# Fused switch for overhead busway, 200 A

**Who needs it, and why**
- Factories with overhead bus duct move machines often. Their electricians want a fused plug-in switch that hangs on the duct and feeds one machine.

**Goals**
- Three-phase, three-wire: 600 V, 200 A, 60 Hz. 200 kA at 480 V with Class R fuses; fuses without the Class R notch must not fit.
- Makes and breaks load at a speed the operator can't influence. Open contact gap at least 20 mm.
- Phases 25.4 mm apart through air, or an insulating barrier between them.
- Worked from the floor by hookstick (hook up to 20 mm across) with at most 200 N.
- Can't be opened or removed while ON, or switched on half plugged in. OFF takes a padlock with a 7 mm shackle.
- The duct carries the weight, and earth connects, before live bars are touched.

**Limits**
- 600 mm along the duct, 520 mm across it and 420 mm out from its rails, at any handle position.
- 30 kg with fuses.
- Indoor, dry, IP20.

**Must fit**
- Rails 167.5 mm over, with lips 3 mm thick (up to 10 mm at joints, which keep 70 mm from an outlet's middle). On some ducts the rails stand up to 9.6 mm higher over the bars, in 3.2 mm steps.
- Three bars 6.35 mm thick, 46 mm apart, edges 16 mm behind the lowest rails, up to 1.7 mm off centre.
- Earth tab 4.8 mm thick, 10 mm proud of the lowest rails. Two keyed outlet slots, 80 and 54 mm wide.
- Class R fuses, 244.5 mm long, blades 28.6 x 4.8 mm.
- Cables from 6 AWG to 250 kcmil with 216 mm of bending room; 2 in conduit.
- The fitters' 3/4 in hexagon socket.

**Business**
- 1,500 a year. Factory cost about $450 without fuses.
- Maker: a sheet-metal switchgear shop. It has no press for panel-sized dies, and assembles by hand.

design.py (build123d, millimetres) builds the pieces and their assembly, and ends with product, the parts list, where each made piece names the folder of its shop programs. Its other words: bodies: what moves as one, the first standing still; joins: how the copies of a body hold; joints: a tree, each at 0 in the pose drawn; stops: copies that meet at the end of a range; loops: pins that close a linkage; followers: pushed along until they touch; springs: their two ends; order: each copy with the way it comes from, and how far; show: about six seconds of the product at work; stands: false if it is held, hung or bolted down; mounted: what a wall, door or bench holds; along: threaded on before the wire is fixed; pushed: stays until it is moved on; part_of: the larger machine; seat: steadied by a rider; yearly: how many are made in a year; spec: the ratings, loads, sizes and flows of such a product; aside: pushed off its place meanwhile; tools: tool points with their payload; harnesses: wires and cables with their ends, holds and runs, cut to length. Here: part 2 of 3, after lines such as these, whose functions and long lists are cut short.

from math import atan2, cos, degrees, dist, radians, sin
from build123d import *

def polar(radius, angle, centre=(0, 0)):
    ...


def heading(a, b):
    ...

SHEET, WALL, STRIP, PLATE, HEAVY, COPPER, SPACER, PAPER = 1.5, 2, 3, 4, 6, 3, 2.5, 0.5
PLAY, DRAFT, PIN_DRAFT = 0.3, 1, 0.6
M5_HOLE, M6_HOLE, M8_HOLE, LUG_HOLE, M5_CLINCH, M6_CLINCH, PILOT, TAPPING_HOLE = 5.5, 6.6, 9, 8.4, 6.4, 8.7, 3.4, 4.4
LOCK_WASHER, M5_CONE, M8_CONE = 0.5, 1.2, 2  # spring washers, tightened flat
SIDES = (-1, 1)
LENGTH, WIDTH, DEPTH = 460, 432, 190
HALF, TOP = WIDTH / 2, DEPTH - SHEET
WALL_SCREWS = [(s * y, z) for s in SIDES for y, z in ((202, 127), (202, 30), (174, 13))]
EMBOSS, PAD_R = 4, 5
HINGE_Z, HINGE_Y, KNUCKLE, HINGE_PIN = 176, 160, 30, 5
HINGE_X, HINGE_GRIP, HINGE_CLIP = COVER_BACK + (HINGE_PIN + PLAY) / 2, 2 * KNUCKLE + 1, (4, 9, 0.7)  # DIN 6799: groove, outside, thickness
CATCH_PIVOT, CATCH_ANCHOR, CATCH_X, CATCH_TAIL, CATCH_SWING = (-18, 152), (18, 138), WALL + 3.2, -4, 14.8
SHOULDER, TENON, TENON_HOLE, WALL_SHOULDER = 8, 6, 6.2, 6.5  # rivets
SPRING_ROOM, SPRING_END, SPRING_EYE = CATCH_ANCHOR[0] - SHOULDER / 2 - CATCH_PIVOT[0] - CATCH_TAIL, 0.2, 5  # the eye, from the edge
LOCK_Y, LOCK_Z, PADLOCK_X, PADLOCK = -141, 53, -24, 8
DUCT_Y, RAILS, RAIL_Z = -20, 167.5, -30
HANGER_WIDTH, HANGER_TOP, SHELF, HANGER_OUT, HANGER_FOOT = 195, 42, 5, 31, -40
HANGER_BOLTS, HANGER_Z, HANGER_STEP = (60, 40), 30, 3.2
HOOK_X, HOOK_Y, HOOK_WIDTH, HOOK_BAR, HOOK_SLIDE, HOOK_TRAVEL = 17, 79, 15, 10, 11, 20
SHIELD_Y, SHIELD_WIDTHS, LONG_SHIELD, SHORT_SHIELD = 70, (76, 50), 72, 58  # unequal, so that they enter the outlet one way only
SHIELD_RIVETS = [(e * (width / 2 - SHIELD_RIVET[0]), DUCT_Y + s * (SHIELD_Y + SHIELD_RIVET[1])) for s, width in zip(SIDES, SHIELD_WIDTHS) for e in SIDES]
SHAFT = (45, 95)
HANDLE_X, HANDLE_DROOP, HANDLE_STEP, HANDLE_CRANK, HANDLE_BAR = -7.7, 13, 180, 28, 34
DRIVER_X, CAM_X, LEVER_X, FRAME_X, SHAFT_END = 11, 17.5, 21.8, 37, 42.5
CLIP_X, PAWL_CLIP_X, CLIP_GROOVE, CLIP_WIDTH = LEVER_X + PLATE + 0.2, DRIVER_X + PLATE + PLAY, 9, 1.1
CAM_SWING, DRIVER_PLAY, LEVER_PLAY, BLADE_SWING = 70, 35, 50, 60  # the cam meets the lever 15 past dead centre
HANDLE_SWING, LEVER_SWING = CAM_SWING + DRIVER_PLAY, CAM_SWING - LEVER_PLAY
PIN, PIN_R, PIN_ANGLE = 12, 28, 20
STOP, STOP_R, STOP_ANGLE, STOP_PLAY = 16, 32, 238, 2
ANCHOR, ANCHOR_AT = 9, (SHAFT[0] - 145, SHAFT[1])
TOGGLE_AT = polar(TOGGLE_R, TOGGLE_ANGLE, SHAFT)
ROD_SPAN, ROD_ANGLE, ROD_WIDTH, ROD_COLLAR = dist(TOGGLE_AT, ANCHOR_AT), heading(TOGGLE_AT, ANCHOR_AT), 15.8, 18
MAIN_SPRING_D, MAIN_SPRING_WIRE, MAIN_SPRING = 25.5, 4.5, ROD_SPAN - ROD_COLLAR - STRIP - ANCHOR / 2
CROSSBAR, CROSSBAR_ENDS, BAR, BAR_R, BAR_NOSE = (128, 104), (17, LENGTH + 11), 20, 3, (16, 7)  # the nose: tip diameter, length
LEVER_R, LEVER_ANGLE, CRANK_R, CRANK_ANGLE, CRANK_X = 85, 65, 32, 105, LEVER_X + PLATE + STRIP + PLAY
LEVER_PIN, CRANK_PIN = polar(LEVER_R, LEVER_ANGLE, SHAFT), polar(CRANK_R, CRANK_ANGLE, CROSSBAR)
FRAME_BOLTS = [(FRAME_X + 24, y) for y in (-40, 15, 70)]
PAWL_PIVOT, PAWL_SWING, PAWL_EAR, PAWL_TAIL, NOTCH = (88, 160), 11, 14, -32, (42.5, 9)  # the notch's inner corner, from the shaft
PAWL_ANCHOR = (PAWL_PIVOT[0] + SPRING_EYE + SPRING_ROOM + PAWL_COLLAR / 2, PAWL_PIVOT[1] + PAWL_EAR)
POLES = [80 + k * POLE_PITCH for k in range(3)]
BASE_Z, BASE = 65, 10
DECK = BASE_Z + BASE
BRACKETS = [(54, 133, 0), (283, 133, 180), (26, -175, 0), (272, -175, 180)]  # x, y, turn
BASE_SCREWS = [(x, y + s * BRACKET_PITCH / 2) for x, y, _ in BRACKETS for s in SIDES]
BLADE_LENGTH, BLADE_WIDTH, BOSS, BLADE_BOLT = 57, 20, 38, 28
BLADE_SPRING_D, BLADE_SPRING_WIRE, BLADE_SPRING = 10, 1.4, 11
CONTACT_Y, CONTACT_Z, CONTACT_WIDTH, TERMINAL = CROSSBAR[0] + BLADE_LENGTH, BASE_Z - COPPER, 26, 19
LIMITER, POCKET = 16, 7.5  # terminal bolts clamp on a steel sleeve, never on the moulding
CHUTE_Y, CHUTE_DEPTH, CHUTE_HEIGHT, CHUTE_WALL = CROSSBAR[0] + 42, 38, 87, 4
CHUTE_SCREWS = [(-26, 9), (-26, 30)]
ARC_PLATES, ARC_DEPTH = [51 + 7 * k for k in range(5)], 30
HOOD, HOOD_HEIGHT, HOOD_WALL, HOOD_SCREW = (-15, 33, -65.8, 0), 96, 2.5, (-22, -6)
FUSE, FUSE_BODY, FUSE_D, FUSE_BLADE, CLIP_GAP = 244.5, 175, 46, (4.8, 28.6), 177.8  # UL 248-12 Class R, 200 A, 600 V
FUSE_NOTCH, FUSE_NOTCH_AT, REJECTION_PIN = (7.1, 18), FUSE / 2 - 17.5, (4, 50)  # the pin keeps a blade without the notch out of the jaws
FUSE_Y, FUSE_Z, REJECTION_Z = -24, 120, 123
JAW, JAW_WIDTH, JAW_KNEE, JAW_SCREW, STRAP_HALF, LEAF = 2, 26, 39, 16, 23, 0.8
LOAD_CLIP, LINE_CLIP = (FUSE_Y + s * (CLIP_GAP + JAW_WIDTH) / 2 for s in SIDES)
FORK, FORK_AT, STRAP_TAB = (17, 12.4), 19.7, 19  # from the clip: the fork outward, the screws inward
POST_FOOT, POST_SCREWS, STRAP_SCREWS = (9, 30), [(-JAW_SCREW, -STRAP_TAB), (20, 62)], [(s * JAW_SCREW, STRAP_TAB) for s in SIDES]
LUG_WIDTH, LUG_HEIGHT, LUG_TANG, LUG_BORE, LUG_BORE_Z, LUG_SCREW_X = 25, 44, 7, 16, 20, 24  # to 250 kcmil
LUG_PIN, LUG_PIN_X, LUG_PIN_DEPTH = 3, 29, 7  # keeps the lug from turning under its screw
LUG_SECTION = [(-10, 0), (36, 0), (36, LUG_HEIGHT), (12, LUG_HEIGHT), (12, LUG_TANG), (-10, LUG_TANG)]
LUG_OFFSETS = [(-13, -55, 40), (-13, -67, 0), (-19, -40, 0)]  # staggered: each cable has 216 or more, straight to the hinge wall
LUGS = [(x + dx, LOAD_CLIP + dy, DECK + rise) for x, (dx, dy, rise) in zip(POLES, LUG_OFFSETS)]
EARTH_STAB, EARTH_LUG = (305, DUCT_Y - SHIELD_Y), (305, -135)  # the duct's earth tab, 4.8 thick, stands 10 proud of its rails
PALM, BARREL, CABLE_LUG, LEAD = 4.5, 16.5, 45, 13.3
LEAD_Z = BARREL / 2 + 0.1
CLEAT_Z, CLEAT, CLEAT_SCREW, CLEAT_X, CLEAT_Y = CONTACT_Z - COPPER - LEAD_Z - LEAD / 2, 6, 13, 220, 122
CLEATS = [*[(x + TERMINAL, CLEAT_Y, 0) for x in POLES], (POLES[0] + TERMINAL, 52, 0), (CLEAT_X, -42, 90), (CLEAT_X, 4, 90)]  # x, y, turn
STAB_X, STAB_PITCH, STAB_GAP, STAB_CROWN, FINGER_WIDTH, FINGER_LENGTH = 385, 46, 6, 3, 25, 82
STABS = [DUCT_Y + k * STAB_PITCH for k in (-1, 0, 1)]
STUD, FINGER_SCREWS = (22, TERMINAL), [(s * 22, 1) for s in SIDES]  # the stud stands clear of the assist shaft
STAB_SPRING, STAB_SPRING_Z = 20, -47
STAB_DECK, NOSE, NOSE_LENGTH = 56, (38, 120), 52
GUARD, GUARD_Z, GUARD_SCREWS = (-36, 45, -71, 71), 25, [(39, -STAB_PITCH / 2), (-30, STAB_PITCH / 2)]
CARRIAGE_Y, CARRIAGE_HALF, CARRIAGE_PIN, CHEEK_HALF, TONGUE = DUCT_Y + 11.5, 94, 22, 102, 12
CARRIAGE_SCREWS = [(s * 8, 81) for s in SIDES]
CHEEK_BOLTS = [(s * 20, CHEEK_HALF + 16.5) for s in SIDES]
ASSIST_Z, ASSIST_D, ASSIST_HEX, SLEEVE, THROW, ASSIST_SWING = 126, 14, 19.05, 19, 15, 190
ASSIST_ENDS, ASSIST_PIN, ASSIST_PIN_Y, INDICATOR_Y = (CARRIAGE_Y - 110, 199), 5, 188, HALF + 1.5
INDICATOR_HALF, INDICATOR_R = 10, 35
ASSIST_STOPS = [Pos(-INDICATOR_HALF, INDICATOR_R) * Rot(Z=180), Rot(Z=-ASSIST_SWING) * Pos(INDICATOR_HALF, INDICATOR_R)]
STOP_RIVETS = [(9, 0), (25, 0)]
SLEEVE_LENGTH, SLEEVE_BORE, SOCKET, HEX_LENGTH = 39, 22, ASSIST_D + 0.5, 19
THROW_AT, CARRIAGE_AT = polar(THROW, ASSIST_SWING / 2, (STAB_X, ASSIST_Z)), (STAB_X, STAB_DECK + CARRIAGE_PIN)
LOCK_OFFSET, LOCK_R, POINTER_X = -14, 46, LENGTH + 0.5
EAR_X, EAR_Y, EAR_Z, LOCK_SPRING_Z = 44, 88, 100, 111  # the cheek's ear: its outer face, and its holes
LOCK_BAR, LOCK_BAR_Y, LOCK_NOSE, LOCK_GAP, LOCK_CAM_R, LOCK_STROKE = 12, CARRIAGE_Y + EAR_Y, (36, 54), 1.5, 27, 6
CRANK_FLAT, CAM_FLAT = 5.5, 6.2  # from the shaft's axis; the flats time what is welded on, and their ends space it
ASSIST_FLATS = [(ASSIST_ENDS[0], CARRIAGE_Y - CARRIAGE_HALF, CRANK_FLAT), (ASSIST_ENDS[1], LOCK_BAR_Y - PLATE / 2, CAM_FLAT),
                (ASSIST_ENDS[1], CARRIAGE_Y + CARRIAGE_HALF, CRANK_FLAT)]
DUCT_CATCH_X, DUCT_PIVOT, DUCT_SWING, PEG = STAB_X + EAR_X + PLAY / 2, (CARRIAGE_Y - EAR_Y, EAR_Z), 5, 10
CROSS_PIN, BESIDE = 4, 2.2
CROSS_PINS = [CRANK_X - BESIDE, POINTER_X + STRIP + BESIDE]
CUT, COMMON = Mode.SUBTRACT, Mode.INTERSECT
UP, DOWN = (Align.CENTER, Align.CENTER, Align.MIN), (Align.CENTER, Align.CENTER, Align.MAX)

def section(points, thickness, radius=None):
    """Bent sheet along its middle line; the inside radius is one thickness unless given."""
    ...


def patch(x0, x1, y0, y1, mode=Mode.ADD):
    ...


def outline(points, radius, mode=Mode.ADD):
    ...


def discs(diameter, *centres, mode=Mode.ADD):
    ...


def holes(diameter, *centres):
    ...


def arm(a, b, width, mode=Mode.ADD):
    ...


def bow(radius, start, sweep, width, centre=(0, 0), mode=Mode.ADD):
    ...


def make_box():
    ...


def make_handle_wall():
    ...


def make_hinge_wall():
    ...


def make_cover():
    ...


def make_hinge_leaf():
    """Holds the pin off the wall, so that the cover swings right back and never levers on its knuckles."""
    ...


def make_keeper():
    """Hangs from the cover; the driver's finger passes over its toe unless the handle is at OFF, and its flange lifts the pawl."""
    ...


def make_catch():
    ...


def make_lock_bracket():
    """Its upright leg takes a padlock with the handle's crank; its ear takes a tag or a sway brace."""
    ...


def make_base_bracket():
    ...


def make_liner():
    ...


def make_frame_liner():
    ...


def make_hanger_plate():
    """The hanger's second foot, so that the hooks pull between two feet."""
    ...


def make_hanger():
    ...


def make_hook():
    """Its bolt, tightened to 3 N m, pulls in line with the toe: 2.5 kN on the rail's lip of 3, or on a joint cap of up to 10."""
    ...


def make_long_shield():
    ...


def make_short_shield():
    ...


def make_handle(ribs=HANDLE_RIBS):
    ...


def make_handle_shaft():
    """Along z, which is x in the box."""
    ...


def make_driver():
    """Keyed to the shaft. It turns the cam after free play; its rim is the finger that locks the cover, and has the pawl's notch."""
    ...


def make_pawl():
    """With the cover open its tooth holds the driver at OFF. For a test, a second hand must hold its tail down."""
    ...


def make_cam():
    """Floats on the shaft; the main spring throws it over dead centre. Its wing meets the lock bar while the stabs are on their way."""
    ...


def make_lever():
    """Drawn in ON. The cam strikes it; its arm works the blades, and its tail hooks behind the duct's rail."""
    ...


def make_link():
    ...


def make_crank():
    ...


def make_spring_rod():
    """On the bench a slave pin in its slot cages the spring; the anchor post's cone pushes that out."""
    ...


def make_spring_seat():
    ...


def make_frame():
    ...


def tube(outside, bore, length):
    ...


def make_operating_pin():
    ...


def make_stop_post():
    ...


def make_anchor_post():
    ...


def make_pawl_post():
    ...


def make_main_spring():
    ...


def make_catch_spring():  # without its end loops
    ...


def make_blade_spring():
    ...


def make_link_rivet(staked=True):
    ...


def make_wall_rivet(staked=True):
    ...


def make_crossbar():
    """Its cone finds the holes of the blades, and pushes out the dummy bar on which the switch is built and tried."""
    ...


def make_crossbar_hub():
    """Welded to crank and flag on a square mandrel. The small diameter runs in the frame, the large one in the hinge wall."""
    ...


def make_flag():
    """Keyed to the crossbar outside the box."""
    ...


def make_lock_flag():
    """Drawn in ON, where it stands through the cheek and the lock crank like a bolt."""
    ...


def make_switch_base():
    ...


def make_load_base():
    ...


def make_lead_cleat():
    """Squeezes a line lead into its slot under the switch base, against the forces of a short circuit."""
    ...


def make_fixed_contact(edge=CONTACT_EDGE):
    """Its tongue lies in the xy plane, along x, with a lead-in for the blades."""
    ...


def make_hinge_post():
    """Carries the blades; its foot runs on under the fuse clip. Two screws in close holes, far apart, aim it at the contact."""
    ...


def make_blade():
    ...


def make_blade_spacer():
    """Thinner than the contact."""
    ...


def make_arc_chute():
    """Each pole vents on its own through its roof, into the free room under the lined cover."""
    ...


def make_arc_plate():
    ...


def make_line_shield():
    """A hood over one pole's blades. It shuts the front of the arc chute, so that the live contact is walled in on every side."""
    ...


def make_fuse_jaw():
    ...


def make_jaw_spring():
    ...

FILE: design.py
def load_strap(pole):
    (x, y, rise), m = LUG_OFFSETS[pole], COPPER / 2
    near, far, riser = y - LUG_WIDTH / 2, STRAP_TAB + 6, y + 18
    with BuildPart() as strap:
        with BuildSketch(Plane.YZ):
            if rise:
                section([(far, m), (riser, m), (riser, rise + m), (near, rise + m)], COPPER)
            else:
                patch(near, far, 0, COPPER)
        extrude(amount=STRAP_HALF, both=True)
        with BuildSketch(Plane.XY.offset(rise)):
            patch(x + LUG_SECTION[0][0], 0, near, near + LUG_WIDTH)
        extrude(amount=COPPER)
        with BuildSketch():
            discs(M5_HOLE, *[(s * JAW_SCREW, 0) for s in SIDES])
            discs(TAPPING_HOLE, *STRAP_SCREWS)
            discs(REJECTION_PIN[0], (0, FUSE_Y - FUSE_NOTCH_AT - LOAD_CLIP))
            discs(LUG_HOLE, (x, y))
            discs(LUG_PIN + PLAY, (x + LUG_PIN_X, y))
            with Locations((0, -FORK_AT)):
                RectangleRounded(FORK[0] + 0.6, FORK[1] + 0.6, 2)
        extrude(amount=rise + COPPER, mode=CUT)
    return strap.part


def make_strap_a():
    return load_strap(0)


def make_strap_b():
    return load_strap(1)


def make_strap_c():
    return load_strap(2)


def make_earth_strap():
    """Joins the earth stab's jaws, under the floor, to the earth lug."""
    lug = EARTH_LUG[1] - EARTH_STAB[1]
    with BuildPart() as strap:
        with BuildSketch():
            outline([(-12, lug - 13), (37, lug - 13), (37, lug + 13), (12, lug + 13), (12, STRAP_HALF), (-12, STRAP_HALF)], 2)
            holes(M5_HOLE, *[(0, s * JAW_SCREW) for s in SIDES])
            holes(LUG_HOLE, (0, lug))
            holes(LUG_PIN + PLAY, (LUG_PIN_X, lug))
        extrude(amount=JAW)
    return strap.part


def make_lug():
    with BuildPart() as lug:
        with BuildSketch(Plane.XZ):
            outline(LUG_SECTION, 1)
        extrude(amount=LUG_WIDTH / 2, both=True)
        Hole(LUG_HOLE / 2)
        with Locations((LUG_PIN_X, 0)):
            Hole(LUG_PIN / 2, LUG_BORE_Z)
        with BuildSketch(Plane.YZ):
            discs(LUG_BORE, (0, LUG_BORE_Z))
        extrude(amount=40, mode=CUT)
        with Locations((LUG_SCREW_X, 0, LUG_HEIGHT)):
            Hole(14 / 2, LUG_HEIGHT - LUG_BORE_Z)
    return lug.part


# Stabs and plug assist

def finger(side, rise):
    """Only its crown bears on the bar. The notch holds the stab spring."""
    m, w, leg, back = COPPER / 2, FINGER_WIDTH / 2, side * (STAB_GAP + COPPER) / 2, STUD[1] + 12
    crown = (side * (STAB_CROWN + COPPER) / 2, -FINGER_LENGTH)
    with BuildPart() as piece:
        with BuildSketch(Plane.YZ):
            section([(STUD[1], rise + m), (leg, rise + m), (leg, 16 - FINGER_LENGTH), crown, polar(12, side * 20 - 90, crown)], COPPER)
        extrude(amount=w, both=True)
        with BuildSketch(Plane.XY.offset(rise)):
            outline([(-28, -5), (-16, -5), (-16, 12), (16, 12), (16, -5), (28, -5), (STUD[0] + 12, 6), (STUD[0] + 12, back), (-w, back), (-28, 15)], 1.5)
            holes(TAPPING_HOLE, *FINGER_SCREWS)
            holes(LUG_HOLE, STUD)
        extrude(amount=COPPER)
        with BuildSketch(Plane.XZ), Locations((-w, STAB_SPRING_Z)):
            Rectangle(4, STAB_SPRING + 0.4)
        extrude(amount=w, both=True, mode=CUT)
    return piece.part


def make_inner_finger():
    return finger(1, 0)


def make_outer_finger():
    return finger(-1, COPPER)


def make_stab_spring():
    """Squeezes a pair of fingers and floats with them, so that both press on a bar that stands off centre."""
    back, tip = (LEAF - FINGER_WIDTH) / 2, (STAB_GAP + LEAF) / 2 + COPPER
    with BuildPart() as clip:
        with BuildSketch():
            section([(3, tip), (back, tip + 1.7), (back, -tip - 1.7), (3, -tip)], LEAF, 4 * LEAF)
        extrude(amount=STAB_SPRING / 2, both=True)
    return clip.part


def make_stab_base():
    """Its deck is z = 0; the nose slides in the box's window, the tongues in the cheeks, and the peg works the duct catch."""
    stabs = [y - CARRIAGE_Y for y in STABS]
    studs, screws = [(STUD[0], y + STUD[1]) for y in stabs], [(x, y + dy) for y in stabs for x, dy in FINGER_SCREWS]
    with BuildPart() as base:
        with BuildSketch():
            patch(GUARD[0] - 1, GUARD[1] + 1, GUARD[2] - 1, GUARD[3] + 1)
            Rectangle(36, 2 * CHEEK_HALF - 1)
            Rectangle(TONGUE, 2 * CHEEK_HALF + 16)
        extrude(amount=-BASE, taper=DRAFT)
        with BuildSketch():
            patch(0, EAR_X - 1, 0, -EAR_Y - PEG / 2 - 2)
        extrude(amount=-PEG / 2 - 3, taper=DRAFT)
        with BuildSketch(Plane.XY.offset(-BASE)), Locations((0, stabs[1])):
            RectangleRounded(*NOSE, 3)
        extrude(amount=-NOSE_LENGTH, taper=DRAFT)
        with BuildSketch(Plane.XY.offset(-BASE)):
            discs(10, *screws)
        extrude(amount=-4, taper=DRAFT)
        with BuildSketch(), Locations((EAR_X - 4, -EAR_Y)):
            SlotOverall(30, PEG)
            patch(-15, 15, 0, PEG, COMMON)
        revolve(axis=Axis((0, -EAR_Y, 0), (1, 0, 0)))
        with BuildSketch():
            patch(*GUARD)
            with GridLocations(0, 2 * CHEEK_HALF + 7, 1, 2):
                Rectangle(TONGUE, 9)
        extrude(amount=GUARD_Z, taper=DRAFT)
        with BuildSketch(Plane.XY.offset(GUARD_Z)):  # a cell for each terminal
            with Locations(((GUARD[0] + GUARD[1]) / 2, 0)), GridLocations(0, STAB_PITCH, 1, 3):
                Rectangle(GUARD[1] - GUARD[0] - 7, STAB_PITCH - 3)
            holes(10, *GUARD_SCREWS)
        extrude(amount=-GUARD_Z, taper=DRAFT, mode=CUT)
        with BuildSketch(Plane.XY.offset(GUARD_Z)), Locations(*[(GUARD[0], y) for _, y in studs]):
            Rectangle(10, 18)
        extrude(amount=5 - GUARD_Z, taper=DRAFT, mode=CUT)
        with BuildSketch(Plane.XY.offset(GUARD_Z)):
            discs(PILOT, *GUARD_SCREWS)
        extrude(amount=-13, taper=PIN_DRAFT, mode=CUT)
        with BuildSketch(Plane.XY.offset(-BASE - NOSE_LENGTH)), Locations(*[(0, y) for y in stabs]):
            Rectangle(FINGER_WIDTH + 1.7, 19.4)
        extrude(amount=BASE + NOSE_LENGTH, taper=PIN_DRAFT, mode=CUT)
        with BuildSketch(Plane.XY.offset(-BASE - NOSE_LENGTH)), Locations(*[(0, y + STAB_PITCH / 2) for y in stabs[:2]]):
            Rectangle(FINGER_WIDTH + 2.8, 20)
        extrude(amount=NOSE_LENGTH, taper=DRAFT, mode=CUT)
        with BuildSketch(), Locations(*studs):  # the fingers shut each stud and its washer into a blind pocket
            RegularPolygon(13.5 / 2, 6, major_radius=False)
        extrude(amount=-POCKET, taper=DRAFT, mode=CUT)
        with BuildSketch():
            discs(17, *studs)
        extrude(amount=-1.8, taper=DRAFT, mode=CUT)
        with BuildSketch():
            discs(PILOT, *screws)
            discs(M5_HOLE, *[(x, s * y) for s in SIDES for x, y in CARRIAGE_SCREWS])
        extrude(amount=-BASE - 1, taper=PIN_DRAFT, mode=CUT)
    return base.part


def make_stab_guard():
    """Covers the stab terminals, which stay live in OFF."""
    with BuildPart() as guard:
        with BuildSketch():
            patch(*GUARD)
            holes(4.6, *GUARD_SCREWS)
        extrude(amount=SHEET)
    return guard.part


def make_carriage_bracket():
    m = PLATE / 2
    with BuildPart() as bracket:
        with BuildSketch(Plane.YZ):
            section([(72, m), (CARRIAGE_HALF + m, m), (CARRIAGE_HALF + m, CARRIAGE_PIN + 10)], PLATE)
        extrude(amount=16, both=True)
        with Locations(*CARRIAGE_SCREWS):
            Hole(M5_HOLE / 2)
        with BuildSketch(Plane.XZ.offset(-CARRIAGE_HALF)):
            discs(TENON_HOLE, (0, CARRIAGE_PIN))
            for s in SIDES:  # room for the lock flag
                patch(s * 9, s * 17, CARRIAGE_PIN - 5, CARRIAGE_PIN + 11)
        extrude(amount=-PLATE, mode=CUT)
    return bracket.part


def make_cheek():
    """The ear of one guides the lock bar and holds its spring; that of the other carries the duct catch."""
    m, top = STRIP / 2, ASSIST_Z + 17
    with BuildPart() as cheek:
        with BuildSketch(Plane.YZ):
            section([(CHEEK_HALF + 26, SHEET + m), (CHEEK_HALF + m, SHEET + m), (CHEEK_HALF + m, top)], STRIP)
        extrude(amount=32, both=True)
        fillet(edges().filter_by(Axis.Y).group_by(Axis.Z)[-1].sort_by(Axis.X)[-1], 10)
        with BuildSketch(Plane.XY.offset(top)):
            section([(-20, CHEEK_HALF + m), (m - EAR_X, CHEEK_HALF + m), (m - EAR_X, EAR_Y - 9)], STRIP)
        extrude(amount=EAR_Z - 10 - top)
        with Locations(*CHEEK_BOLTS):
            Hole(M6_CLINCH / 2)
        with BuildSketch(Plane.XZ.offset(-CHEEK_HALF)):
            discs(ASSIST_D + PLAY, (0, ASSIST_Z))
            patch(-TONGUE / 2 - 0.2, TONGUE / 2 + 0.2, STAB_DECK - BASE - 2 * THROW - 1, STAB_DECK + GUARD_Z + 1)
            with Locations((LOCK_OFFSET, CROSSBAR[1] - 4)):  # guides the lock flag
                Rectangle(PLATE + 2 * PLAY, 66)
        extrude(amount=-STRIP, mode=CUT)
        with BuildSketch(Plane.YZ.offset(-EAR_X)):
            discs(SHOULDER + PLAY, (EAR_Y, EAR_Z))
            discs(3, (EAR_Y, LOCK_SPRING_Z))
            with Locations((EAR_Y, ASSIST_Z)):
                Rectangle(PLATE + 2 * PLAY, LOCK_BAR + 2 * PLAY)
        extrude(amount=STRIP, mode=CUT)
    return cheek.part


def make_assist_shaft():
    with BuildPart() as shaft:
        with BuildSketch(Plane.XZ.offset(-ASSIST_ENDS[1])):
            discs(ASSIST_D)
        extrude(amount=ASSIST_ENDS[1] - ASSIST_ENDS[0])
        with BuildSketch(Plane.YZ):
            for end, shoulder, flat in ASSIST_FLATS:
                patch(end, shoulder, -flat, -ASSIST_D)
        extrude(amount=ASSIST_D, both=True, mode=CUT)
        with Locations((0, ASSIST_PIN_Y)):
            Hole(ASSIST_PIN / 2)
    return shaft.part


def d_hole(flat):
    with BuildSketch() as shape:
        discs(ASSIST_D + 0.2)
        patch(-ASSIST_D, ASSIST_D, -flat - 0.05, -ASSIST_D, CUT)
    add(shape.sketch, mode=CUT)


def make_assist_crank():
    pin = polar(THROW, ASSIST_SWING / 2)
    with BuildPart() as crank:
        with BuildSketch():
            arm((0, 0), pin, 24)
            d_hole(CRANK_FLAT)
            holes(TENON_HOLE, pin)
        extrude(amount=PLATE)
    return crank.part


def make_lock_crank():
    """The lock flag enters a slot only with the stabs right in or right out; the mouths draw it the last few degrees home."""
    w = PLATE / 2 + 1
    with BuildPart() as crank:
        with BuildSketch():
            discs(72)
            with Locations(Rot(), Rot(Z=ASSIST_SWING)), Locations((LOCK_OFFSET, 0)):
                outline([(w, 3), (-w, 3), (-w, -22), (-w - 7, -38), (w + 7, -38), (w, -22)], 1, CUT)
            d_hole(CRANK_FLAT)
            holes(TENON_HOLE, polar(THROW, ASSIST_SWING / 2))
        extrude(amount=PLATE)
    return crank.part


def make_lock_cam():
    """Holds the lock bar out unless the stabs are right in or right out. The crank's rivet is set through its window."""
    top, start, end = LOCK_CAM_R + LOCK_STROKE, 183, 177 + ASSIST_SWING
    with BuildPart() as cam:
        with BuildSketch():
            with BuildLine():
                rim = CenterArc((0, 0), top, start + 15, end - start - 30)
                Polyline(rim @ 1, polar(LOCK_CAM_R, end), polar(LOCK_CAM_R, start), rim @ 0)
            make_face()
            fillet(vertices().sort_by_distance((0, 0, 0))[2:], 4)
            discs(2 * LOCK_CAM_R)
            d_hole(CAM_FLAT)
            arm(polar(THROW - 3, ASSIST_SWING / 2), polar(THROW, ASSIST_SWING / 2), 15, CUT)
        extrude(amount=PLATE)
    return cam.part


def make_lock_bar():
    """While the stabs are on their way, its nose stops the cam before the main spring is charged; in ON the cam stops it in turn."""
    (low, high), w, nose, tip = LOCK_NOSE, LOCK_BAR, CAM_X + PLATE + LOCK_GAP, STAB_X - LOCK_CAM_R
    riser, under, over, run = STAB_X - EAR_X - SPRING_ROOM, ASSIST_Z - w / 2, ASSIST_Z + w / 2, 10
    with BuildPart() as bar:
        with BuildSketch():
            outline([(nose, low), (64, low), (78, run), (riser, run), (riser, under), (tip - 7, under), (tip - 3, ASSIST_Z), (tip - 7, over),
                     (riser - w, over), (riser - w, run + w), (86, run + w), (68, high), (nose, high)], 1.5)
            arm((tip - 12, ASSIST_Z), (tip - 3, ASSIST_Z), 6)
            holes(3, (riser - SPRING_EYE, LOCK_SPRING_Z))
        extrude(amount=PLATE)
    return bar.part


def make_duct_catch():
    """Drawn shut, as it is from the first third of the stabs' stroke on: its toe holds the unit on the duct, or strikes the rail and keeps it off."""
    rail, lip, peg = DUCT_Y - RAILS / 2 - DUCT_PIVOT[0], RAIL_Z - 5 - EAR_Z, STAB_DECK - EAR_Z
    with BuildPart() as catch:
        with BuildSketch():
            outline([(-8, 0), (-11, peg), (rail - 15, peg - 45), (rail - 15, lip - 10), (rail - 2, lip - 29), (rail + 8, lip - 29), (rail + 8, lip),
                     (rail - 2, lip), (rail - 2, peg - 50), (11, peg - 38), (14, peg + 4), (8, 0)], 1.5)
            discs(18)
            holes(TENON_HOLE)
            arm(polar(-peg, DUCT_SWING - 90), (0, peg - 10), PEG + PLAY, CUT)
            arm((0, peg - 10), (0, peg - 2 * THROW - 1), PEG + PLAY, CUT)
            arm(polar(-peg, DUCT_SWING - 90), polar(-peg - 1, DUCT_SWING - 90), PEG + PLAY, CUT)
        extrude(amount=PLATE)
    return catch.part


def make_assist_link():
    """Bowed round the shaft, so that the crank passes dead centre at both ends."""
    low, high = (0, CARRIAGE_AT[1] - ASSIST_Z), polar(THROW, ASSIST_SWING / 2)
    with BuildPart() as link:
        with BuildSketch():
            bow(THROW, -30, ASSIST_SWING / 2 + 30, 14)
            arm(low, polar(THROW, -15), 13)
            discs(15.4, low, high)
            holes(SHOULDER + PLAY, low, high)
        extrude(amount=STRIP)
    return link.part


def make_assist_drive():
    with BuildPart() as drive:
        with BuildSketch():
            RegularPolygon(ASSIST_HEX / 2, 6, major_radius=False)  # for a 3/4 in wrench
        extrude(amount=-HEX_LENGTH)
        Cylinder(SLEEVE / 2, SLEEVE_LENGTH, align=UP)
        chamfer(edges().group_by(Axis.Z)[-1], 1)
        with Locations((0, 0, SLEEVE_LENGTH)):
            Hole(SOCKET / 2, SLEEVE_BORE)
        with BuildSketch(Plane.XZ):
            discs(ASSIST_PIN, (0, INDICATOR_Y - ASSIST_PIN_Y))
        extrude(amount=SLEEVE, both=True, mode=CUT)
    return drive.part


def make_indicator():
    """Points the way the stabs have gone, and meets a stop at each end."""
    w = INDICATOR_HALF
    with BuildPart() as indicator:
        with BuildSketch():
            discs(36)
            outline([(-w, 0), (w, 0), (w, INDICATOR_R + 5), (0, INDICATOR_R + 12), (-w, INDICATOR_R + 5)], 1.5)
            RegularPolygon((ASSIST_HEX + 0.15) / 2, 6, major_radius=False, mode=CUT)
        extrude(amount=STRIP)
    return indicator.part


def make_assist_stop():
    with BuildPart() as stop:
        with BuildSketch():
            RectangleRounded(34, 16, 2, align=(Align.MIN, Align.CENTER))
            holes(5.2, *STOP_RIVETS)
        extrude(amount=HEAVY)
    return stop.part


# Bought parts

HEXAGONS = {5: (8, 3.5, 4.7), 6: (10, 4, 5.2), 8: (13, 5.3, 6.8)}  # across flats, head, nut


def make_bolt(d, length):
    with BuildPart() as bolt:
        with BuildSketch():
            RegularPolygon(HEXAGONS[d][0] / 2, 6, major_radius=False)
        extrude(amount=HEXAGONS[d][1])
        Cylinder(d / 2, length, align=DOWN)
    return bolt.part


def make_nut(d, insert=0):
    with BuildPart() as nut:
        with BuildSketch():
            RegularPolygon(HEXAGONS[d][0] / 2, 6, major_radius=False)
        extrude(amount=HEXAGONS[d][2])
        Cylinder(0.75 * d, HEXAGONS[d][2] + insert, align=UP)
        Hole(d / 2)
    return nut.part


def make_pan_screw(d, length, head, height):
    with BuildPart() as screw:
        Cylinder(head / 2, height, align=UP)
        fillet(edges().group_by(Axis.Z)[-1], height / 2)
        Cylinder(d / 2, length, align=DOWN)
        with BuildSketch(Plane.XY.offset(height)):
            Rectangle(d, 1)
            Rectangle(1, d)
        extrude(amount=-2, mode=CUT)
    return screw.part


def make_set_screw():
    with BuildPart() as screw:
        Cylinder(14 / 2, 25, align=DOWN)
        chamfer(edges().group_by(Axis.Z)[0], 2)
        with BuildSketch():
            RegularPolygon(6 / 2, 6, major_radius=False)
        extrude(amount=-6, mode=CUT)
    return screw.part


def make_rivet(grip):
    with BuildPart() as rivet:
        with BuildSketch(Plane.XZ):
            with BuildLine():
                RadiusArc((0, 3), (4.4, 0), 4.7)
                Polyline((4.4, 0), (2.5, 0), (2.5, -grip), (4.4, -grip))
                RadiusArc((4.4, -grip), (0, -grip - 3), 4.7)
                Line((0, -grip - 3), (0, 3))
            make_face()
        revolve(axis=Axis.Z)
    return rivet.part


def make_clinch_nut(d, shank, outside, height):
    with BuildPart() as nut:
        Cylinder(outside / 2, height, align=UP)
        Cylinder(shank / 2, 0.9, align=DOWN)
        Hole(d / 2)
    return nut.part


def make_friction_spring(height):
    with BuildPart() as disc:
        with BuildSketch(Plane.XZ):
            Polygon((20, 0), (20, 1), (10.2, height), (10.2, height - 1), align=None)
        revolve(axis=Axis.Z)
    return disc.part


def make_spring_pin(d, length, wall, taper):
    with BuildPart() as pin:
        Cylinder(d / 2, length, align=DOWN)
        chamfer(edges().filter_by(GeomType.CIRCLE), taper, wall / 2)
        Hole(d / 2 - wall)
        with Locations((0, -d / 2)):
            Box(0.12 * d, d, length, align=DOWN, mode=CUT)
    return pin.part


def make_e_clip(groove=CLIP_GROOVE, outside=18.5, thickness=CLIP_WIDTH):
    with BuildPart() as clip:
        with BuildSketch():
            discs(outside)
            holes(groove)
            patch(0, outside, -0.42 * groove, 0.42 * groove, CUT)
        extrude(amount=thickness)
    return clip.part


def make_hinge_pin():
    groove, head, width = HINGE_CLIP
    with BuildPart() as pin:
        Cylinder(HINGE_PIN / 2, HINGE_GRIP + 4, align=DOWN)
        chamfer(edges().group_by(Axis.Z)[0], 1)
        Cylinder(head / 2, 1.6, align=UP)
        with BuildSketch(Plane.XY.offset(-HINGE_GRIP)):
            discs(head)
            holes(groove)
        extrude(amount=-width - 0.05, mode=CUT)
    return pin.part


def make_cable_lug():
    with BuildPart() as lug:
        with BuildSketch():
            outline([(-11, -11), (14, -11), (22, -4), (22, 4), (14, 11), (-11, 11)], 3)
            holes(LUG_HOLE)
        extrude(amount=PALM)
        with BuildSketch(Plane.YZ.offset(18)):
            discs(BARREL, (0, BARREL / 2 + 0.1))
        extrude(amount=CABLE_LUG - 18)
    return lug.part


def make_fuse():
    with BuildPart() as fuse:
        Cylinder(FUSE_D / 2 - 1, FUSE_BODY)
        with Locations(*[(0, 0, s * (FUSE_BODY / 2 - 11)) for s in SIDES]):
            Cylinder(FUSE_D / 2, 22)
        Box(*FUSE_BLADE, FUSE)
        with Locations((0, (FUSE_NOTCH[1] - FUSE_BLADE[1]) / 2, FUSE_NOTCH_AT)):
            Box(FUSE_D, FUSE_NOTCH[1], FUSE_NOTCH[0], mode=CUT)
    return fuse.part



WAYS = {"+z": Plane.XY, "-z": Plane((0, 0, 0), (1, 0, 0), (0, 0, -1)), "+x": Plane.YZ, "-x": Plane((0, 0, 0), (0, -1, 0), (-1, 0, 0)),
        "-y": Plane.XZ, "+y": Plane((0, 0, 0), (-1, 0, 0), (0, 1, 0))}


def at(x, y, z):
    return [x, y, z + LONG_SHIELD]


def place(x=0, y=0, z=0, way="+z", turn=0):
    """A piece's origin at a point of the box, its z along the way."""
    return Pos(*at(x, y, z)) * WAYS[way].location * Rot(0, 0, turn)


ROD_X = CAM_X + PLATE + PLAY / 2
ROD_WAY = [0, *polar(1, ROD_ANGLE)]
SPRING_ENDS = [at(ROD_X + STRIP / 2, *polar(ROD_COLLAR + n, ROD_ANGLE, TOGGLE_AT)) for n in (0, MAIN_SPRING)]
CATCH_SPRING_AT = (WALL + WALL_SHOULDER / 2, CATCH_PIVOT[0] + CATCH_TAIL + SPRING_END, CATCH_ANCHOR[1])
PAWL_SPRING_AT = (DRIVER_X + PLATE / 2, PAWL_PIVOT[0] + SPRING_EYE + SPRING_END, PAWL_ANCHOR[1])
LOCK_SPRING_AT = (STAB_X - EAR_X - SPRING_ROOM + SPRING_END, LOCK_BAR_Y, LOCK_SPRING_Z)
LUG_SEATS = [(x, y, z + COPPER) for x, y, z in LUGS] + [(*EARTH_LUG, SHEET + JAW)]
HOOKS = [(x, DUCT_Y + s * HOOK_Y, 90 - 90 * s) for x in (-HOOK_X, LENGTH + HOOK_X) for s in SIDES]

if __name__ == "__main__":
    ends = ((0, -1, "-x", "+x"), (LENGTH, 1, "+x", "-x"))  # outer face, its sign, the ways out and in
    on_rod = Plane(SPRING_ENDS[0], (0, *polar(1, ROD_ANGLE + 90)), ROD_WAY).location
    on_crossbar = place(0, *CROSSBAR, "+x", BLADE_SWING)
    clamps = [on_crossbar * Pos(BLADE_BOLT, 0, x + 1.5 * COPPER) for x in POLES]
    fuse_jaws = [place(x, y, DECK + COPPER, turn=turn) for y in (LINE_CLIP, LOAD_CLIP) for x in POLES for turn in (0, 180)]
    earth_jaws = [place(*EARTH_STAB, 0, "-z", turn) for turn in (90, 270)]
    jaws, chutes = fuse_jaws + earth_jaws, [place(x, CHUTE_Y, DECK) for x in POLES]
    cleats = [place(x, y, CLEAT_Z, "-z", turn) for x, y, turn in CLEATS]
    carriage = [place(STAB_X, CARRIAGE_Y, STAB_DECK, turn=turn) for turn in (180, 0)]
    stabs, lugs = [place(STAB_X, y, STAB_DECK) for y in STABS], [place(*seat) for seat in LUG_SEATS]
    lead_ends = [place(x + TERMINAL, CONTACT_Y, CONTACT_Z - COPPER, "-z", 90) for x in POLES] + [p * Pos(*STUD, 2 * COPPER) * Rot(Z=180) for p in stabs]
    pockets, lug_feet = [place(x + TERMINAL, CONTACT_Y, DECK - POCKET) for x in POLES], [place(x, y, z - BASE, "-z") for x, y, z in LUGS]
    stud_seats = [p * Pos(*STUD) * Rot(X=180) for p in stabs]
    studs = [p * Pos(Z=PALM) for p in lead_ends] + [p * Pos(Z=LUG_TANG) for p in lugs]
    assist_stops, locked = [place(STAB_X, HALF + HEAVY, ASSIST_Z, "-y") * p for p in ASSIST_STOPS], Pos(Z=LOCK_WASHER)
    hinge_pins = [place(HINGE_X, s * (HINGE_Y + KNUCKLE / 2), HINGE_Z, way) for s, way in zip(SIDES, ("-y", "+y"))]
    wall_seats = [place(x, y, z, out) for x, _, out, _ in ends for y, z in WALL_SCREWS]
    hanger_seats = [place(x + 2 * e * STRIP, DUCT_Y + s * HANGER_BOLTS[0], HANGER_Z, out) for x, e, out, _ in ends for s in SIDES]
    hook_seats, base_seats = [place(x, y, SHELF + 1.6) for x, y, _ in HOOKS], [place(x, y, DECK) for x, y in BASE_SCREWS]
    frame_seats = [place(x, y, 0, "-z") for x, y in FRAME_BOLTS]
    cheek_seats = [p * Pos(x, y, -STAB_DECK) * Rot(X=180) for p in carriage for x, y in CHEEK_BOLTS]
    jaw_seats = [p * Pos(JAW_SCREW, 0, -grip) * Rot(X=180) for kind, grip in ((fuse_jaws, COPPER), (earth_jaws, SHEET + JAW)) for p in kind]
    carriage_seats = [p * Pos(x, y, -BASE) * Rot(X=180) for p in carriage for x, y in CARRIAGE_SCREWS]
    hinge_leaf, base_bracket, liner, hanger, hook = make_hinge_leaf(), make_base_bracket(), make_liner(), make_hanger(), make_hook()
    link_rivet, wall_rivet, lug, cheek = make_link_rivet(), make_wall_rivet(), make_lug(), make_cheek()
    contact, post, blade, chute, arc_plate = make_fixed_contact(), make_hinge_post(), make_blade(), make_arc_chute(), make_arc_plate()
    fuse_jaw, jaw_spring, cross_pin = make_fuse_jaw(), make_jaw_spring(), make_spring_pin(CROSS_PIN, 30, 0.8, 0.75)
    wall_screw, chute_screw, clinch_nut = make_pan_screw(5, 8, 9.5, 3.7), make_pan_screw(4.2, 13, 8, 3.5), make_clinch_nut(6, M6_CLINCH, 11, 4)
    m5_screw, m6_screw, m5_nut, m8_nut, m6_bolt = make_pan_screw(5, 25, 9.5, 3.7), make_pan_screw(6, 20, 12, 4.6), make_nut(5), make_nut(8), make_bolt(6, 10)
    long_screw, catch_spring, strip_liner = make_pan_screw(4.2, 16, 8, 3.5), make_catch_spring(), make_frame_liner()
    assembly = Compound(children=[
        place() * make_box(),  # Box-1
        place() * make_handle_wall(),  # Handle wall-1
        place(LENGTH) * make_hinge_wall(),  # Hinge wall-1
        *[place(x - e * (WALL + SHEET), y, z, way) * make_clinch_nut(5, M5_CLINCH, 8.7, 2) for x, e, _, way in ends for y, z in WALL_SCREWS],  # Wall nut
        *[p * tube(10, 5.3, LOCK_WASHER) for p in wall_seats],  # Wall washer
        *[p * locked * wall_screw for p in wall_seats],  # Wall screw
        place() * make_cover(),  # Cover-1
        place(0, SHAFT[0] - 1, TOP) * make_keeper(),  # Keeper-1
        *[place(LENGTH, s * HINGE_Y, HINGE_Z) * hinge_leaf for s in SIDES],  # Hinge leaf
        *[p * make_hinge_pin() for p in hinge_pins],  # Hinge pin
        *[p * Pos(Z=-HINGE_GRIP - HINGE_CLIP[2]) * Rot(Z=90) * make_e_clip(*HINGE_CLIP) for p in hinge_pins],  # Hinge clip
        place(CATCH_X, *CATCH_PIVOT, "+x") * make_catch(),  # Catch-1
        *[place(WALL + k * 1.6, *CATCH_PIVOT, "+x") * tube(16, 8.4, 1.6) for k in range(2)],  # Catch washer
        place(*CATCH_SPRING_AT, "+y") * catch_spring,  # Catch spring-1
        *[place(WALL, *yz, "+x") * make_pawl_post() for yz in (PAWL_PIVOT, PAWL_ANCHOR)],  # Pawl post
        place(DRIVER_X, *PAWL_PIVOT, "+x") * make_pawl(),  # Pawl-1
        place(*PAWL_SPRING_AT, "+y") * catch_spring,  # Catch spring-2
        *[place(WALL, *yz, "+x") * wall_rivet for yz in (CATCH_PIVOT, CATCH_ANCHOR)],  # Wall rivet
        *[p * make_assist_stop() for p in assist_stops],  # Assist stop
        *[p * Pos(x, y, HEAVY + SHEET) * make_rivet(HEAVY + SHEET) for p in assist_stops for x, y in STOP_RIVETS],  # Stop rivet
        place(0, LOCK_Y, LOCK_Z) * make_lock_bracket(),  # Lock bracket-1
        *[place(x, y, turn=turn) * base_bracket for x, y, turn in BRACKETS],  # Base bracket
        place(168, 90, SHEET, turn=90) * liner,  # Liner-1
        *[place(POLES[1], s * (HALF - SHEET), 105, way) * liner for s, way in ((1, "-y"), (-1, "+y"))],  # Liner
        place(FRAME_X + HEAVY, FUSE_Y + 12, CROSSBAR[1], "+x") * strip_liner,  # Frame liner-1
        place(POLES[1], CHUTE_Y + 13, TOP, "-z") * strip_liner,  # Cover liner-1
        *[place(x, DUCT_Y, 0, out) * make_hanger_plate() for x, _, out, _ in ends],  # Hanger plate
        *[place(x, DUCT_Y, turn=90 + 90 * s) * hanger for x, s, _, _ in ends],  # Hanger
        *[place(x - e * WALL, DUCT_Y + s * y, HANGER_Z, way) * clinch_nut for x, e, _, way in ends for y in HANGER_BOLTS for s in SIDES],  # Clinch nut
        *[p * Pos(Z=-BASE - STRIP) * Rot(X=180) * clinch_nut for p in base_seats],  # Clinch nut
        *[p * Pos(Z=-SHEET - STRIP) * Rot(X=180) * clinch_nut for p in cheek_seats],  # Clinch nut
        *[p * tube(12, 6.4, LOCK_WASHER) for p in hook_seats + hanger_seats + base_seats + cheek_seats + frame_seats],  # Lock washer
        *[p * locked * make_bolt(6, 14) for p in hanger_seats],  # Hanger bolt
        *[place(x, y, SHELF - STRIP, turn=turn) * hook for x, y, turn in HOOKS],  # Hook
        *[place(x, y, SHELF) * tube(12, 6.4, 1.6) for x, y, _ in HOOKS],  # Hook washer
        *[p * locked * make_bolt(6, 25) for p in hook_seats],  # Hook bolt
        place(STAB_X, DUCT_Y - SHIELD_Y, turn=180) * make_long_shield(),  # Long shield-1
        place(STAB_X, DUCT_Y + SHIELD_Y) * make_short_shield(),  # Short shield-1
        *[place(STAB_X + x, y, SHEET) * make_rivet(SHEET + STRIP) for x, y in SHIELD_RIVETS],  # Shield rivet
        place(HANDLE_X, *SHAFT, "-x", -HANDLE_DROOP) * make_handle(),  # Handle-1
        place(0, *SHAFT, "+x", HANDLE_DROOP) * make_handle_shaft(),  # Handle shaft-1
        place(-EMBOSS, *SHAFT, "-x") * make_friction_spring(-HANDLE_X - EMBOSS - 2),  # Friction spring-1
        place(HANDLE_X, *SHAFT, "+x") * tube(28, 20.1, 2),  # Shim ring-1
        place(HANDLE_X - PLATE, *SHAFT, "-x") * tube(24, 8.4, 2),  # Handle washer-1
        place(HANDLE_X - PLATE - 2, *SHAFT, "-x") * tube(16, 8.4, LOCK_WASHER),  # Handle lock washer-1
        place(HANDLE_X - PLATE - 2, *SHAFT, "-x") * locked * make_bolt(8, 16),  # Handle bolt-1
        place(FRAME_X) * make_frame(),  # Frame-1
        *[p * locked * m6_bolt for p in frame_seats],  # Frame bolt
        place(FRAME_X, *polar(STOP_R, STOP_ANGLE, SHAFT), "-x") * make_stop_post(),  # Stop post-1
        place(FRAME_X, *ANCHOR_AT, "-x") * make_anchor_post(),  # Anchor post-1
        place(DRIVER_X, *SHAFT, "+x") * make_driver(),  # Driver-1
        place(DRIVER_X + PLATE, *SHAFT, "+x") * tube(24, 13, 2.5),  # Cam washer-1
        place(CAM_X, *SHAFT, "+x") * make_cam(),  # Cam-1
        place(CAM_X, *polar(PIN_R, PIN_ANGLE, SHAFT), "-x") * make_operating_pin(),  # Operating pin-1
        place(LEVER_X, *SHAFT, "+x", LEVER_SWING) * make_lever(),  # Lever-1
        place(CLIP_X, *SHAFT, "+x", -90) * make_e_clip(),  # Shaft clip-1
        *[place(PAWL_CLIP_X, *yz, "+x", -90) * make_e_clip() for yz in (PAWL_PIVOT, PAWL_ANCHOR)],  # Shaft clip
        place(LEVER_X + PLATE + PLAY / 2, *LEVER_PIN, "+x", heading(LEVER_PIN, CRANK_PIN)) * make_link(),  # Link-1
        place(CRANK_X, *CROSSBAR, "+x", CRANK_ANGLE) * make_crank(),  # Crank-1
        place(ROD_X, *TOGGLE_AT, "+x", ROD_ANGLE) * make_spring_rod(),  # Spring rod-1
        on_rod * make_main_spring(),  # Main spring-1
        on_rod * Pos(Z=MAIN_SPRING) * make_spring_seat(),  # Spring seat-1
        place(CAM_X + PLATE, *TOGGLE_AT, "+x") * link_rivet,  # Link rivet-1
        place(LEVER_X + PLATE, *LEVER_PIN, "+x") * link_rivet,  # Link rivet-2
        place(CRANK_X, *CRANK_PIN, "-x") * link_rivet,  # Link rivet-3
        on_crossbar * make_crossbar(),  # Crossbar-1
        *[on_crossbar * Pos(Z=x) * Rot(X=90) * Pos(Z=15) * cross_pin for x in CROSS_PINS],  # Cross pin
        *[on_crossbar * p * make_crossbar_hub() for p in (Pos(Z=CRANK_X + PLATE), Pos(Z=POINTER_X) * Rot(X=180))],  # Crossbar hub
        on_crossbar * Pos(Z=STAB_X + LOCK_OFFSET - PLATE / 2) * make_lock_flag(),  # Lock flag-1
        on_crossbar * Pos(Z=POINTER_X) * Rot(Z=150) * make_flag(),  # Flag-1
        place(z=BASE_Z) * make_switch_base(),  # Switch base-1
        place(z=BASE_Z) * make_load_base(),  # Load base-1
        *[p * locked * m6_screw for p in base_seats],  # Base screw
        *[place(x, CONTACT_Y, CONTACT_Z, "+x", 90) * contact for x in POLES],  # Fixed contact
        *[place(x, LINE_CLIP, DECK) * post for x in POLES],  # Hinge post
        *[place(x + dx, LINE_CLIP + dy, DECK + COPPER) * chute_screw for x in POLES for dx, dy in POST_SCREWS],  # Strap screw
        *[place(x + dx, LOAD_CLIP + dy, DECK + COPPER) * chute_screw for x in POLES for dx, dy in STRAP_SCREWS],  # Strap screw
        *[on_crossbar * Pos(Z=x + (s - 0.5) * COPPER) * blade for x in POLES for s in SIDES],  # Blade
        *[p * Pos(Z=-2 * COPPER) * make_blade_spacer() for p in clamps],  # Blade spacer
        *[p * Pos(Z=-3 * COPPER) * Rot(X=180) * make_bolt(5, 30) for p in clamps],  # Blade bolt
        *[p * make_blade_spring() for p in clamps],  # Blade spring
        *[p * Pos(Z=BLADE_SPRING) * tube(10, 5.3, 1) for p in clamps],  # Blade washer
        *[p * Pos(Z=BLADE_SPRING + 1) * make_nut(5, 1.5) for p in clamps],  # Blade nut
        *[p * chute for p in chutes],  # Arc chute

        *[p * Pos(Z=z - SHEET / 2) * arc_plate for p in chutes for z in ARC_PLATES],  # Arc plate
        *[p * Pos(x, y, CHUTE_WALL) * chute_screw for p in chutes for x, y in CHUTE_SCREWS],  # Chute screw
        *[p * make_line_shield() for p in chutes],  # Line shield
        *[p * Pos(*HOOD_SCREW, CHUTE_WALL) * chute_screw for p in chutes],  # Chute screw
        *[p * fuse_jaw for p in fuse_jaws],  # Fuse jaw
        *[p * fuse_jaw for p in earth_jaws],  # Earth jaw
        *[p * Pos(Z=JAW) * jaw_spring for p in jaws],  # Jaw spring
        *[p * Pos(JAW_SCREW, 0, JAW + LEAF) * tube(11, 5.3, M5_CONE) for p in jaws],  # Jaw cone
        *[p * Pos(JAW_SCREW, 0, JAW + LEAF + M5_CONE) * make_pan_screw(5, 14, 9.5, 3.7) for p in jaws],  # Jaw screw
        *[p * tube(10, 5.3, 1) for p in jaw_seats],  # Jaw washer
        *[p * Pos(Z=1) * m5_nut for p in jaw_seats],  # Jaw nut
        *[place(x, FUSE_Y, FUSE_Z, "-y") * make_fuse() for x in POLES],  # Fuse
        place(POLES[0], LOAD_CLIP, DECK) * make_strap_a(),  # Strap A-1
        place(POLES[1], LOAD_CLIP, DECK) * make_strap_b(),  # Strap B-1
        place(POLES[2], LOAD_CLIP, DECK) * make_strap_c(),  # Strap C-1
        *[place(x, FUSE_Y - FUSE_NOTCH_AT, REJECTION_Z) * make_spring_pin(*REJECTION_PIN, 0.8, 0.75) for x in POLES],  # Rejection pin
        place(*EARTH_STAB, SHEET) * make_earth_strap(),  # Earth strap-1
        *[p * lug for p in lugs],  # Lug
        *[p * Pos(LUG_PIN_X, 0, LUG_PIN_DEPTH) * make_spring_pin(LUG_PIN, 10, 0.6, 0.6) for p in lugs],  # Lug pin
        *[p * Pos(LUG_SCREW_X, 0, LUG_HEIGHT + 3) * make_set_screw() for p in lugs],  # Lug screw
        *[p * make_cable_lug() for p in lead_ends],  # Cable lug
        *[p * make_lead_cleat() for p in cleats],  # Lead cleat
        *[p * Pos(s * CLEAT_SCREW, 0, CLEAT) * long_screw for p in cleats for s in SIDES],  # Cleat screw
        *[p * tube(24, 8.4, 2) for p in pockets + lug_feet],  # Terminal washer
        *[p * tube(16, 8.4, 1.6) for p in stud_seats],  # Stud washer
        *[p * Pos(Z=z) * make_bolt(8, 25) for seats, z in ((pockets, 2), (stud_seats, 1.6)) for p in seats],  # Line bolt
        *[p * Rot(X=180) * tube(LIMITER, 8.2, DECK - POCKET - CONTACT_Z) for p in pockets],  # Line sleeve
        *[p * Rot(X=180) * tube(LIMITER, 8.2, BASE) for p in lug_feet],  # Lug sleeve
        *[p * Pos(Z=2) * make_bolt(8, 35) for p in lug_feet],  # Lug bolt
        place(*EARTH_LUG, 0, "-z") * make_bolt(8, 25),  # Earth bolt-1
        *[p * tube(18, 8.4, M8_CONE) for p in studs],  # Conical washer
        *[p * Pos(Z=M8_CONE) * m8_nut for p in studs],  # Terminal nut
        place(STAB_X, CARRIAGE_Y, STAB_DECK) * make_stab_base(),  # Stab base-1
        place(STAB_X, CARRIAGE_Y, STAB_DECK + GUARD_Z) * make_stab_guard(),  # Stab guard-1
        *[place(STAB_X + x, CARRIAGE_Y + y, STAB_DECK + GUARD_Z + SHEET) * chute_screw for x, y in GUARD_SCREWS],  # Guard screw
        *[p * make_inner_finger() for p in stabs],  # Inner finger
        *[p * make_outer_finger() for p in stabs],  # Outer finger
        *[p * Pos(Z=STAB_SPRING_Z) * make_stab_spring() for p in stabs],  # Stab spring
        *[p * Pos(x, y, 2 * COPPER) * long_screw for p in stabs for x, y in FINGER_SCREWS],  # Finger screw
        *[p * make_carriage_bracket() for p in carriage],  # Carriage bracket
        *[p * Pos(x, y, PLATE) * m5_screw for p in carriage for x, y in CARRIAGE_SCREWS],  # Carriage screw
        *[p * tube(15, 5.3, 1) for p in carriage_seats],  # Carriage washer
        *[p * Pos(Z=1) * make_nut(5, 1.5) for p in carriage_seats],  # Carriage nut
        *[p * Pos(Z=-STAB_DECK) * cheek for p in carriage],  # Cheek
        *[p * locked * m6_bolt for p in cheek_seats],  # Cheek bolt
        place(STAB_X, 0, ASSIST_Z) * make_assist_shaft(),  # Assist shaft-1
        place(STAB_X, CARRIAGE_Y - CARRIAGE_HALF, ASSIST_Z, "-y") * make_assist_crank(),  # Assist crank-1
        place(STAB_X, CARRIAGE_Y + CARRIAGE_HALF + PLATE, ASSIST_Z, "-y") * make_lock_crank(),  # Lock crank-1
        place(STAB_X, LOCK_BAR_Y + PLATE / 2, ASSIST_Z, "-y") * make_lock_cam(),  # Lock cam-1
        place(0, LOCK_BAR_Y + PLATE / 2, 0, "-y") * make_lock_bar(),  # Lock bar-1
        place(*LOCK_SPRING_AT, "+x") * catch_spring,  # Catch spring-3
        *[place(STAB_X, CARRIAGE_Y + s * (CARRIAGE_HALF - (STRIP + PLAY) / 2) + STRIP / 2, ASSIST_Z, "-y") * make_assist_link() for s in SIDES],  # Assist link
        *[place(x, CARRIAGE_Y + s * CARRIAGE_HALF, z, way) * link_rivet for x, z in (CARRIAGE_AT, THROW_AT) for s, way in zip(SIDES, ("+y", "-y"))],  # Link rivet
        place(DUCT_CATCH_X, *DUCT_PIVOT, "+x", -DUCT_SWING) * make_duct_catch(),  # Duct catch-1
        place(DUCT_CATCH_X, *DUCT_PIVOT, "-x") * link_rivet,  # Link rivet-8
        place(STAB_X, INDICATOR_Y, ASSIST_Z, "-y") * make_assist_drive(),  # Assist drive-1
        place(STAB_X, INDICATOR_Y + STRIP, ASSIST_Z, "-y") * make_indicator(),  # Indicator-1
        place(STAB_X, ASSIST_PIN_Y, ASSIST_Z + 14) * make_spring_pin(ASSIST_PIN, 28, 1, 1),  # Assist pin-1
    ])


def copies(name, first, last=None):
    """Copies 1 to first, or first to last."""
    return [f"{name}-{k}" for k in (range(first, last + 1) if last else range(1, first + 1))]


def made(material, finish, *names, **more):
    return {name: {"folder": name.lower().replace(" ", "_"), "material": material, "finish": finish, **more} for name in names}


def bought(name, material, finish, grams):
    return {"bought": name, "material": material, "finish": finish, "grams": grams}


def put(names, way=None, travel=40):
    step = {"put": [names] if isinstance(names, str) else names}
    return {**step, "from": list(WAYS[way].z_dir) if isinstance(way, str) else way, "travel": travel} if way else step


def group(name, *steps):
    return {"group": name, "steps": list(steps)}


def hinge(name, on, point, axis, **more):
    return {"name": name, "type": "hinge", "on": on, "moves": name, "at": point, "axis": axis, **more}


def slide(*args, **more):
    return {**hinge(*args, **more), "type": "slide"}


def stack(names, first, last, way, travel=40):
    """The same copies of several pieces, one on the other."""
    return [put(copies(name, first, last), way, travel) for name in names]


def nuts_on(first, last, way, travel=40):
    return stack(("Conical washer", "Terminal nut"), first, last, way, travel)


def bolts_in(bolts, washer, way, travel=40):
    return put(copies("Lock washer", washer, washer + len(bolts) - 1), way, travel), put(bolts, way, travel)


def jaws_on(jaws, first, last, way, side):
    return put(jaws, way, 60), *stack(["Jaw spring"], first, last, side, 60), *stack(["Jaw cone", "Jaw screw"], first, last, way, 60)


def line_lead(k, cleats, lengths):
    """From the switch through its cleats to the stab; only the last length moves."""
    holds = {f"cleat {n}": {"by": f"Lead cleat-{n}", "at": at(*CLEATS[n - 1][:2], CLEAT_Z + LEAD / 2), "along": [*polar(1, CLEATS[n - 1][2] - 90), 0],
                            "after": f"Lead cleat-{n}"} for n in cleats}
    ends = {"switch": {"on": f"Fixed contact-{k}", "drawn": f"Cable lug-{k}", "by": "ring M8", "out": [0, -1, 0],
                       "at": at(POLES[k - 1] + TERMINAL, CONTACT_Y - CABLE_LUG, CLEAT_Z + LEAD / 2)},
            "stab": {"on": f"Outer finger-{k}", "drawn": f"Cable lug-{k + 3}", "by": "ring M8", "out": [-1, 0, 0], "after": "Terminal nut-4",
                     "at": at(STAB_X + STUD[0] - CABLE_LUG, STABS[k - 1] + STUD[1], STAB_DECK + 2 * COPPER + LEAD_Z)}}
    run = ["switch", *[step for pair in zip(lengths, [*holds, "stab"]) for step in pair]]
    return {"name": f"Line lead {k}", "after": "Terminal nut-3", "ends": ends, "holds": holds, "runs": [run],
            "wires": [[f"L{k}", "stab.1", "switch.1", "70 mm2 black silicone 600 V", 200]]}


GREY, ZINC, SWITCH_AXIS, Y_AXIS, Z_AXIS = "#9a9c98 paint", "zinc steel", [-1, 0, 0], [0, 1, 0], [0, 0, 1]
PIN_WAY = [0, *polar(1, BLADE_SWING - 90)]
OPENED, TOGGLE = {"catch": 11, "cover": 110}, ["Main spring-1", "Spring rod-1"]
CLINCHED = 4 * ["Handle wall-1"] + 4 * ["Hinge wall-1"] + sorted(2 * (copies("Base bracket", 4) + copies("Cheek", 2)))

product = {
    "name": "Fusible busway plug-in unit, 200 A, 600 V",
    "yearly": 1500,
    "pieces": {
        **made("steel DC01", GREY, "Box", "Hinge wall", "Cover", "Keeper", "Hinge leaf", "Lock bracket", "Base bracket"),
        **made("structural steel S355", GREY, "Handle wall", "Handle", "Hanger", "Assist stop", "Pawl post"),
        **made("mild steel S235", ZINC, "Catch", "Hanger plate", "Long shield", "Short shield", "Link", "Spring rod", "Spring seat",
               "Flag", "Carriage bracket", "Cheek", "Assist crank", "Assist link", "Indicator"),
        **made("structural steel S355", ZINC, "Hook", "Frame", "Stop post", "Anchor post", "Cam", "Operating pin", "Crank", "Lock flag",
               "Lock crank", "Assist shaft", "Assist drive", "Pawl", "Crossbar hub", "Lock cam", "Lock bar", "Duct catch"),
        **made("steel C45", ZINC, "Handle shaft", "Driver", "Lever"),
        **made("cold-heading steel C10C", ZINC, "Link rivet", "Wall rivet", set=True),
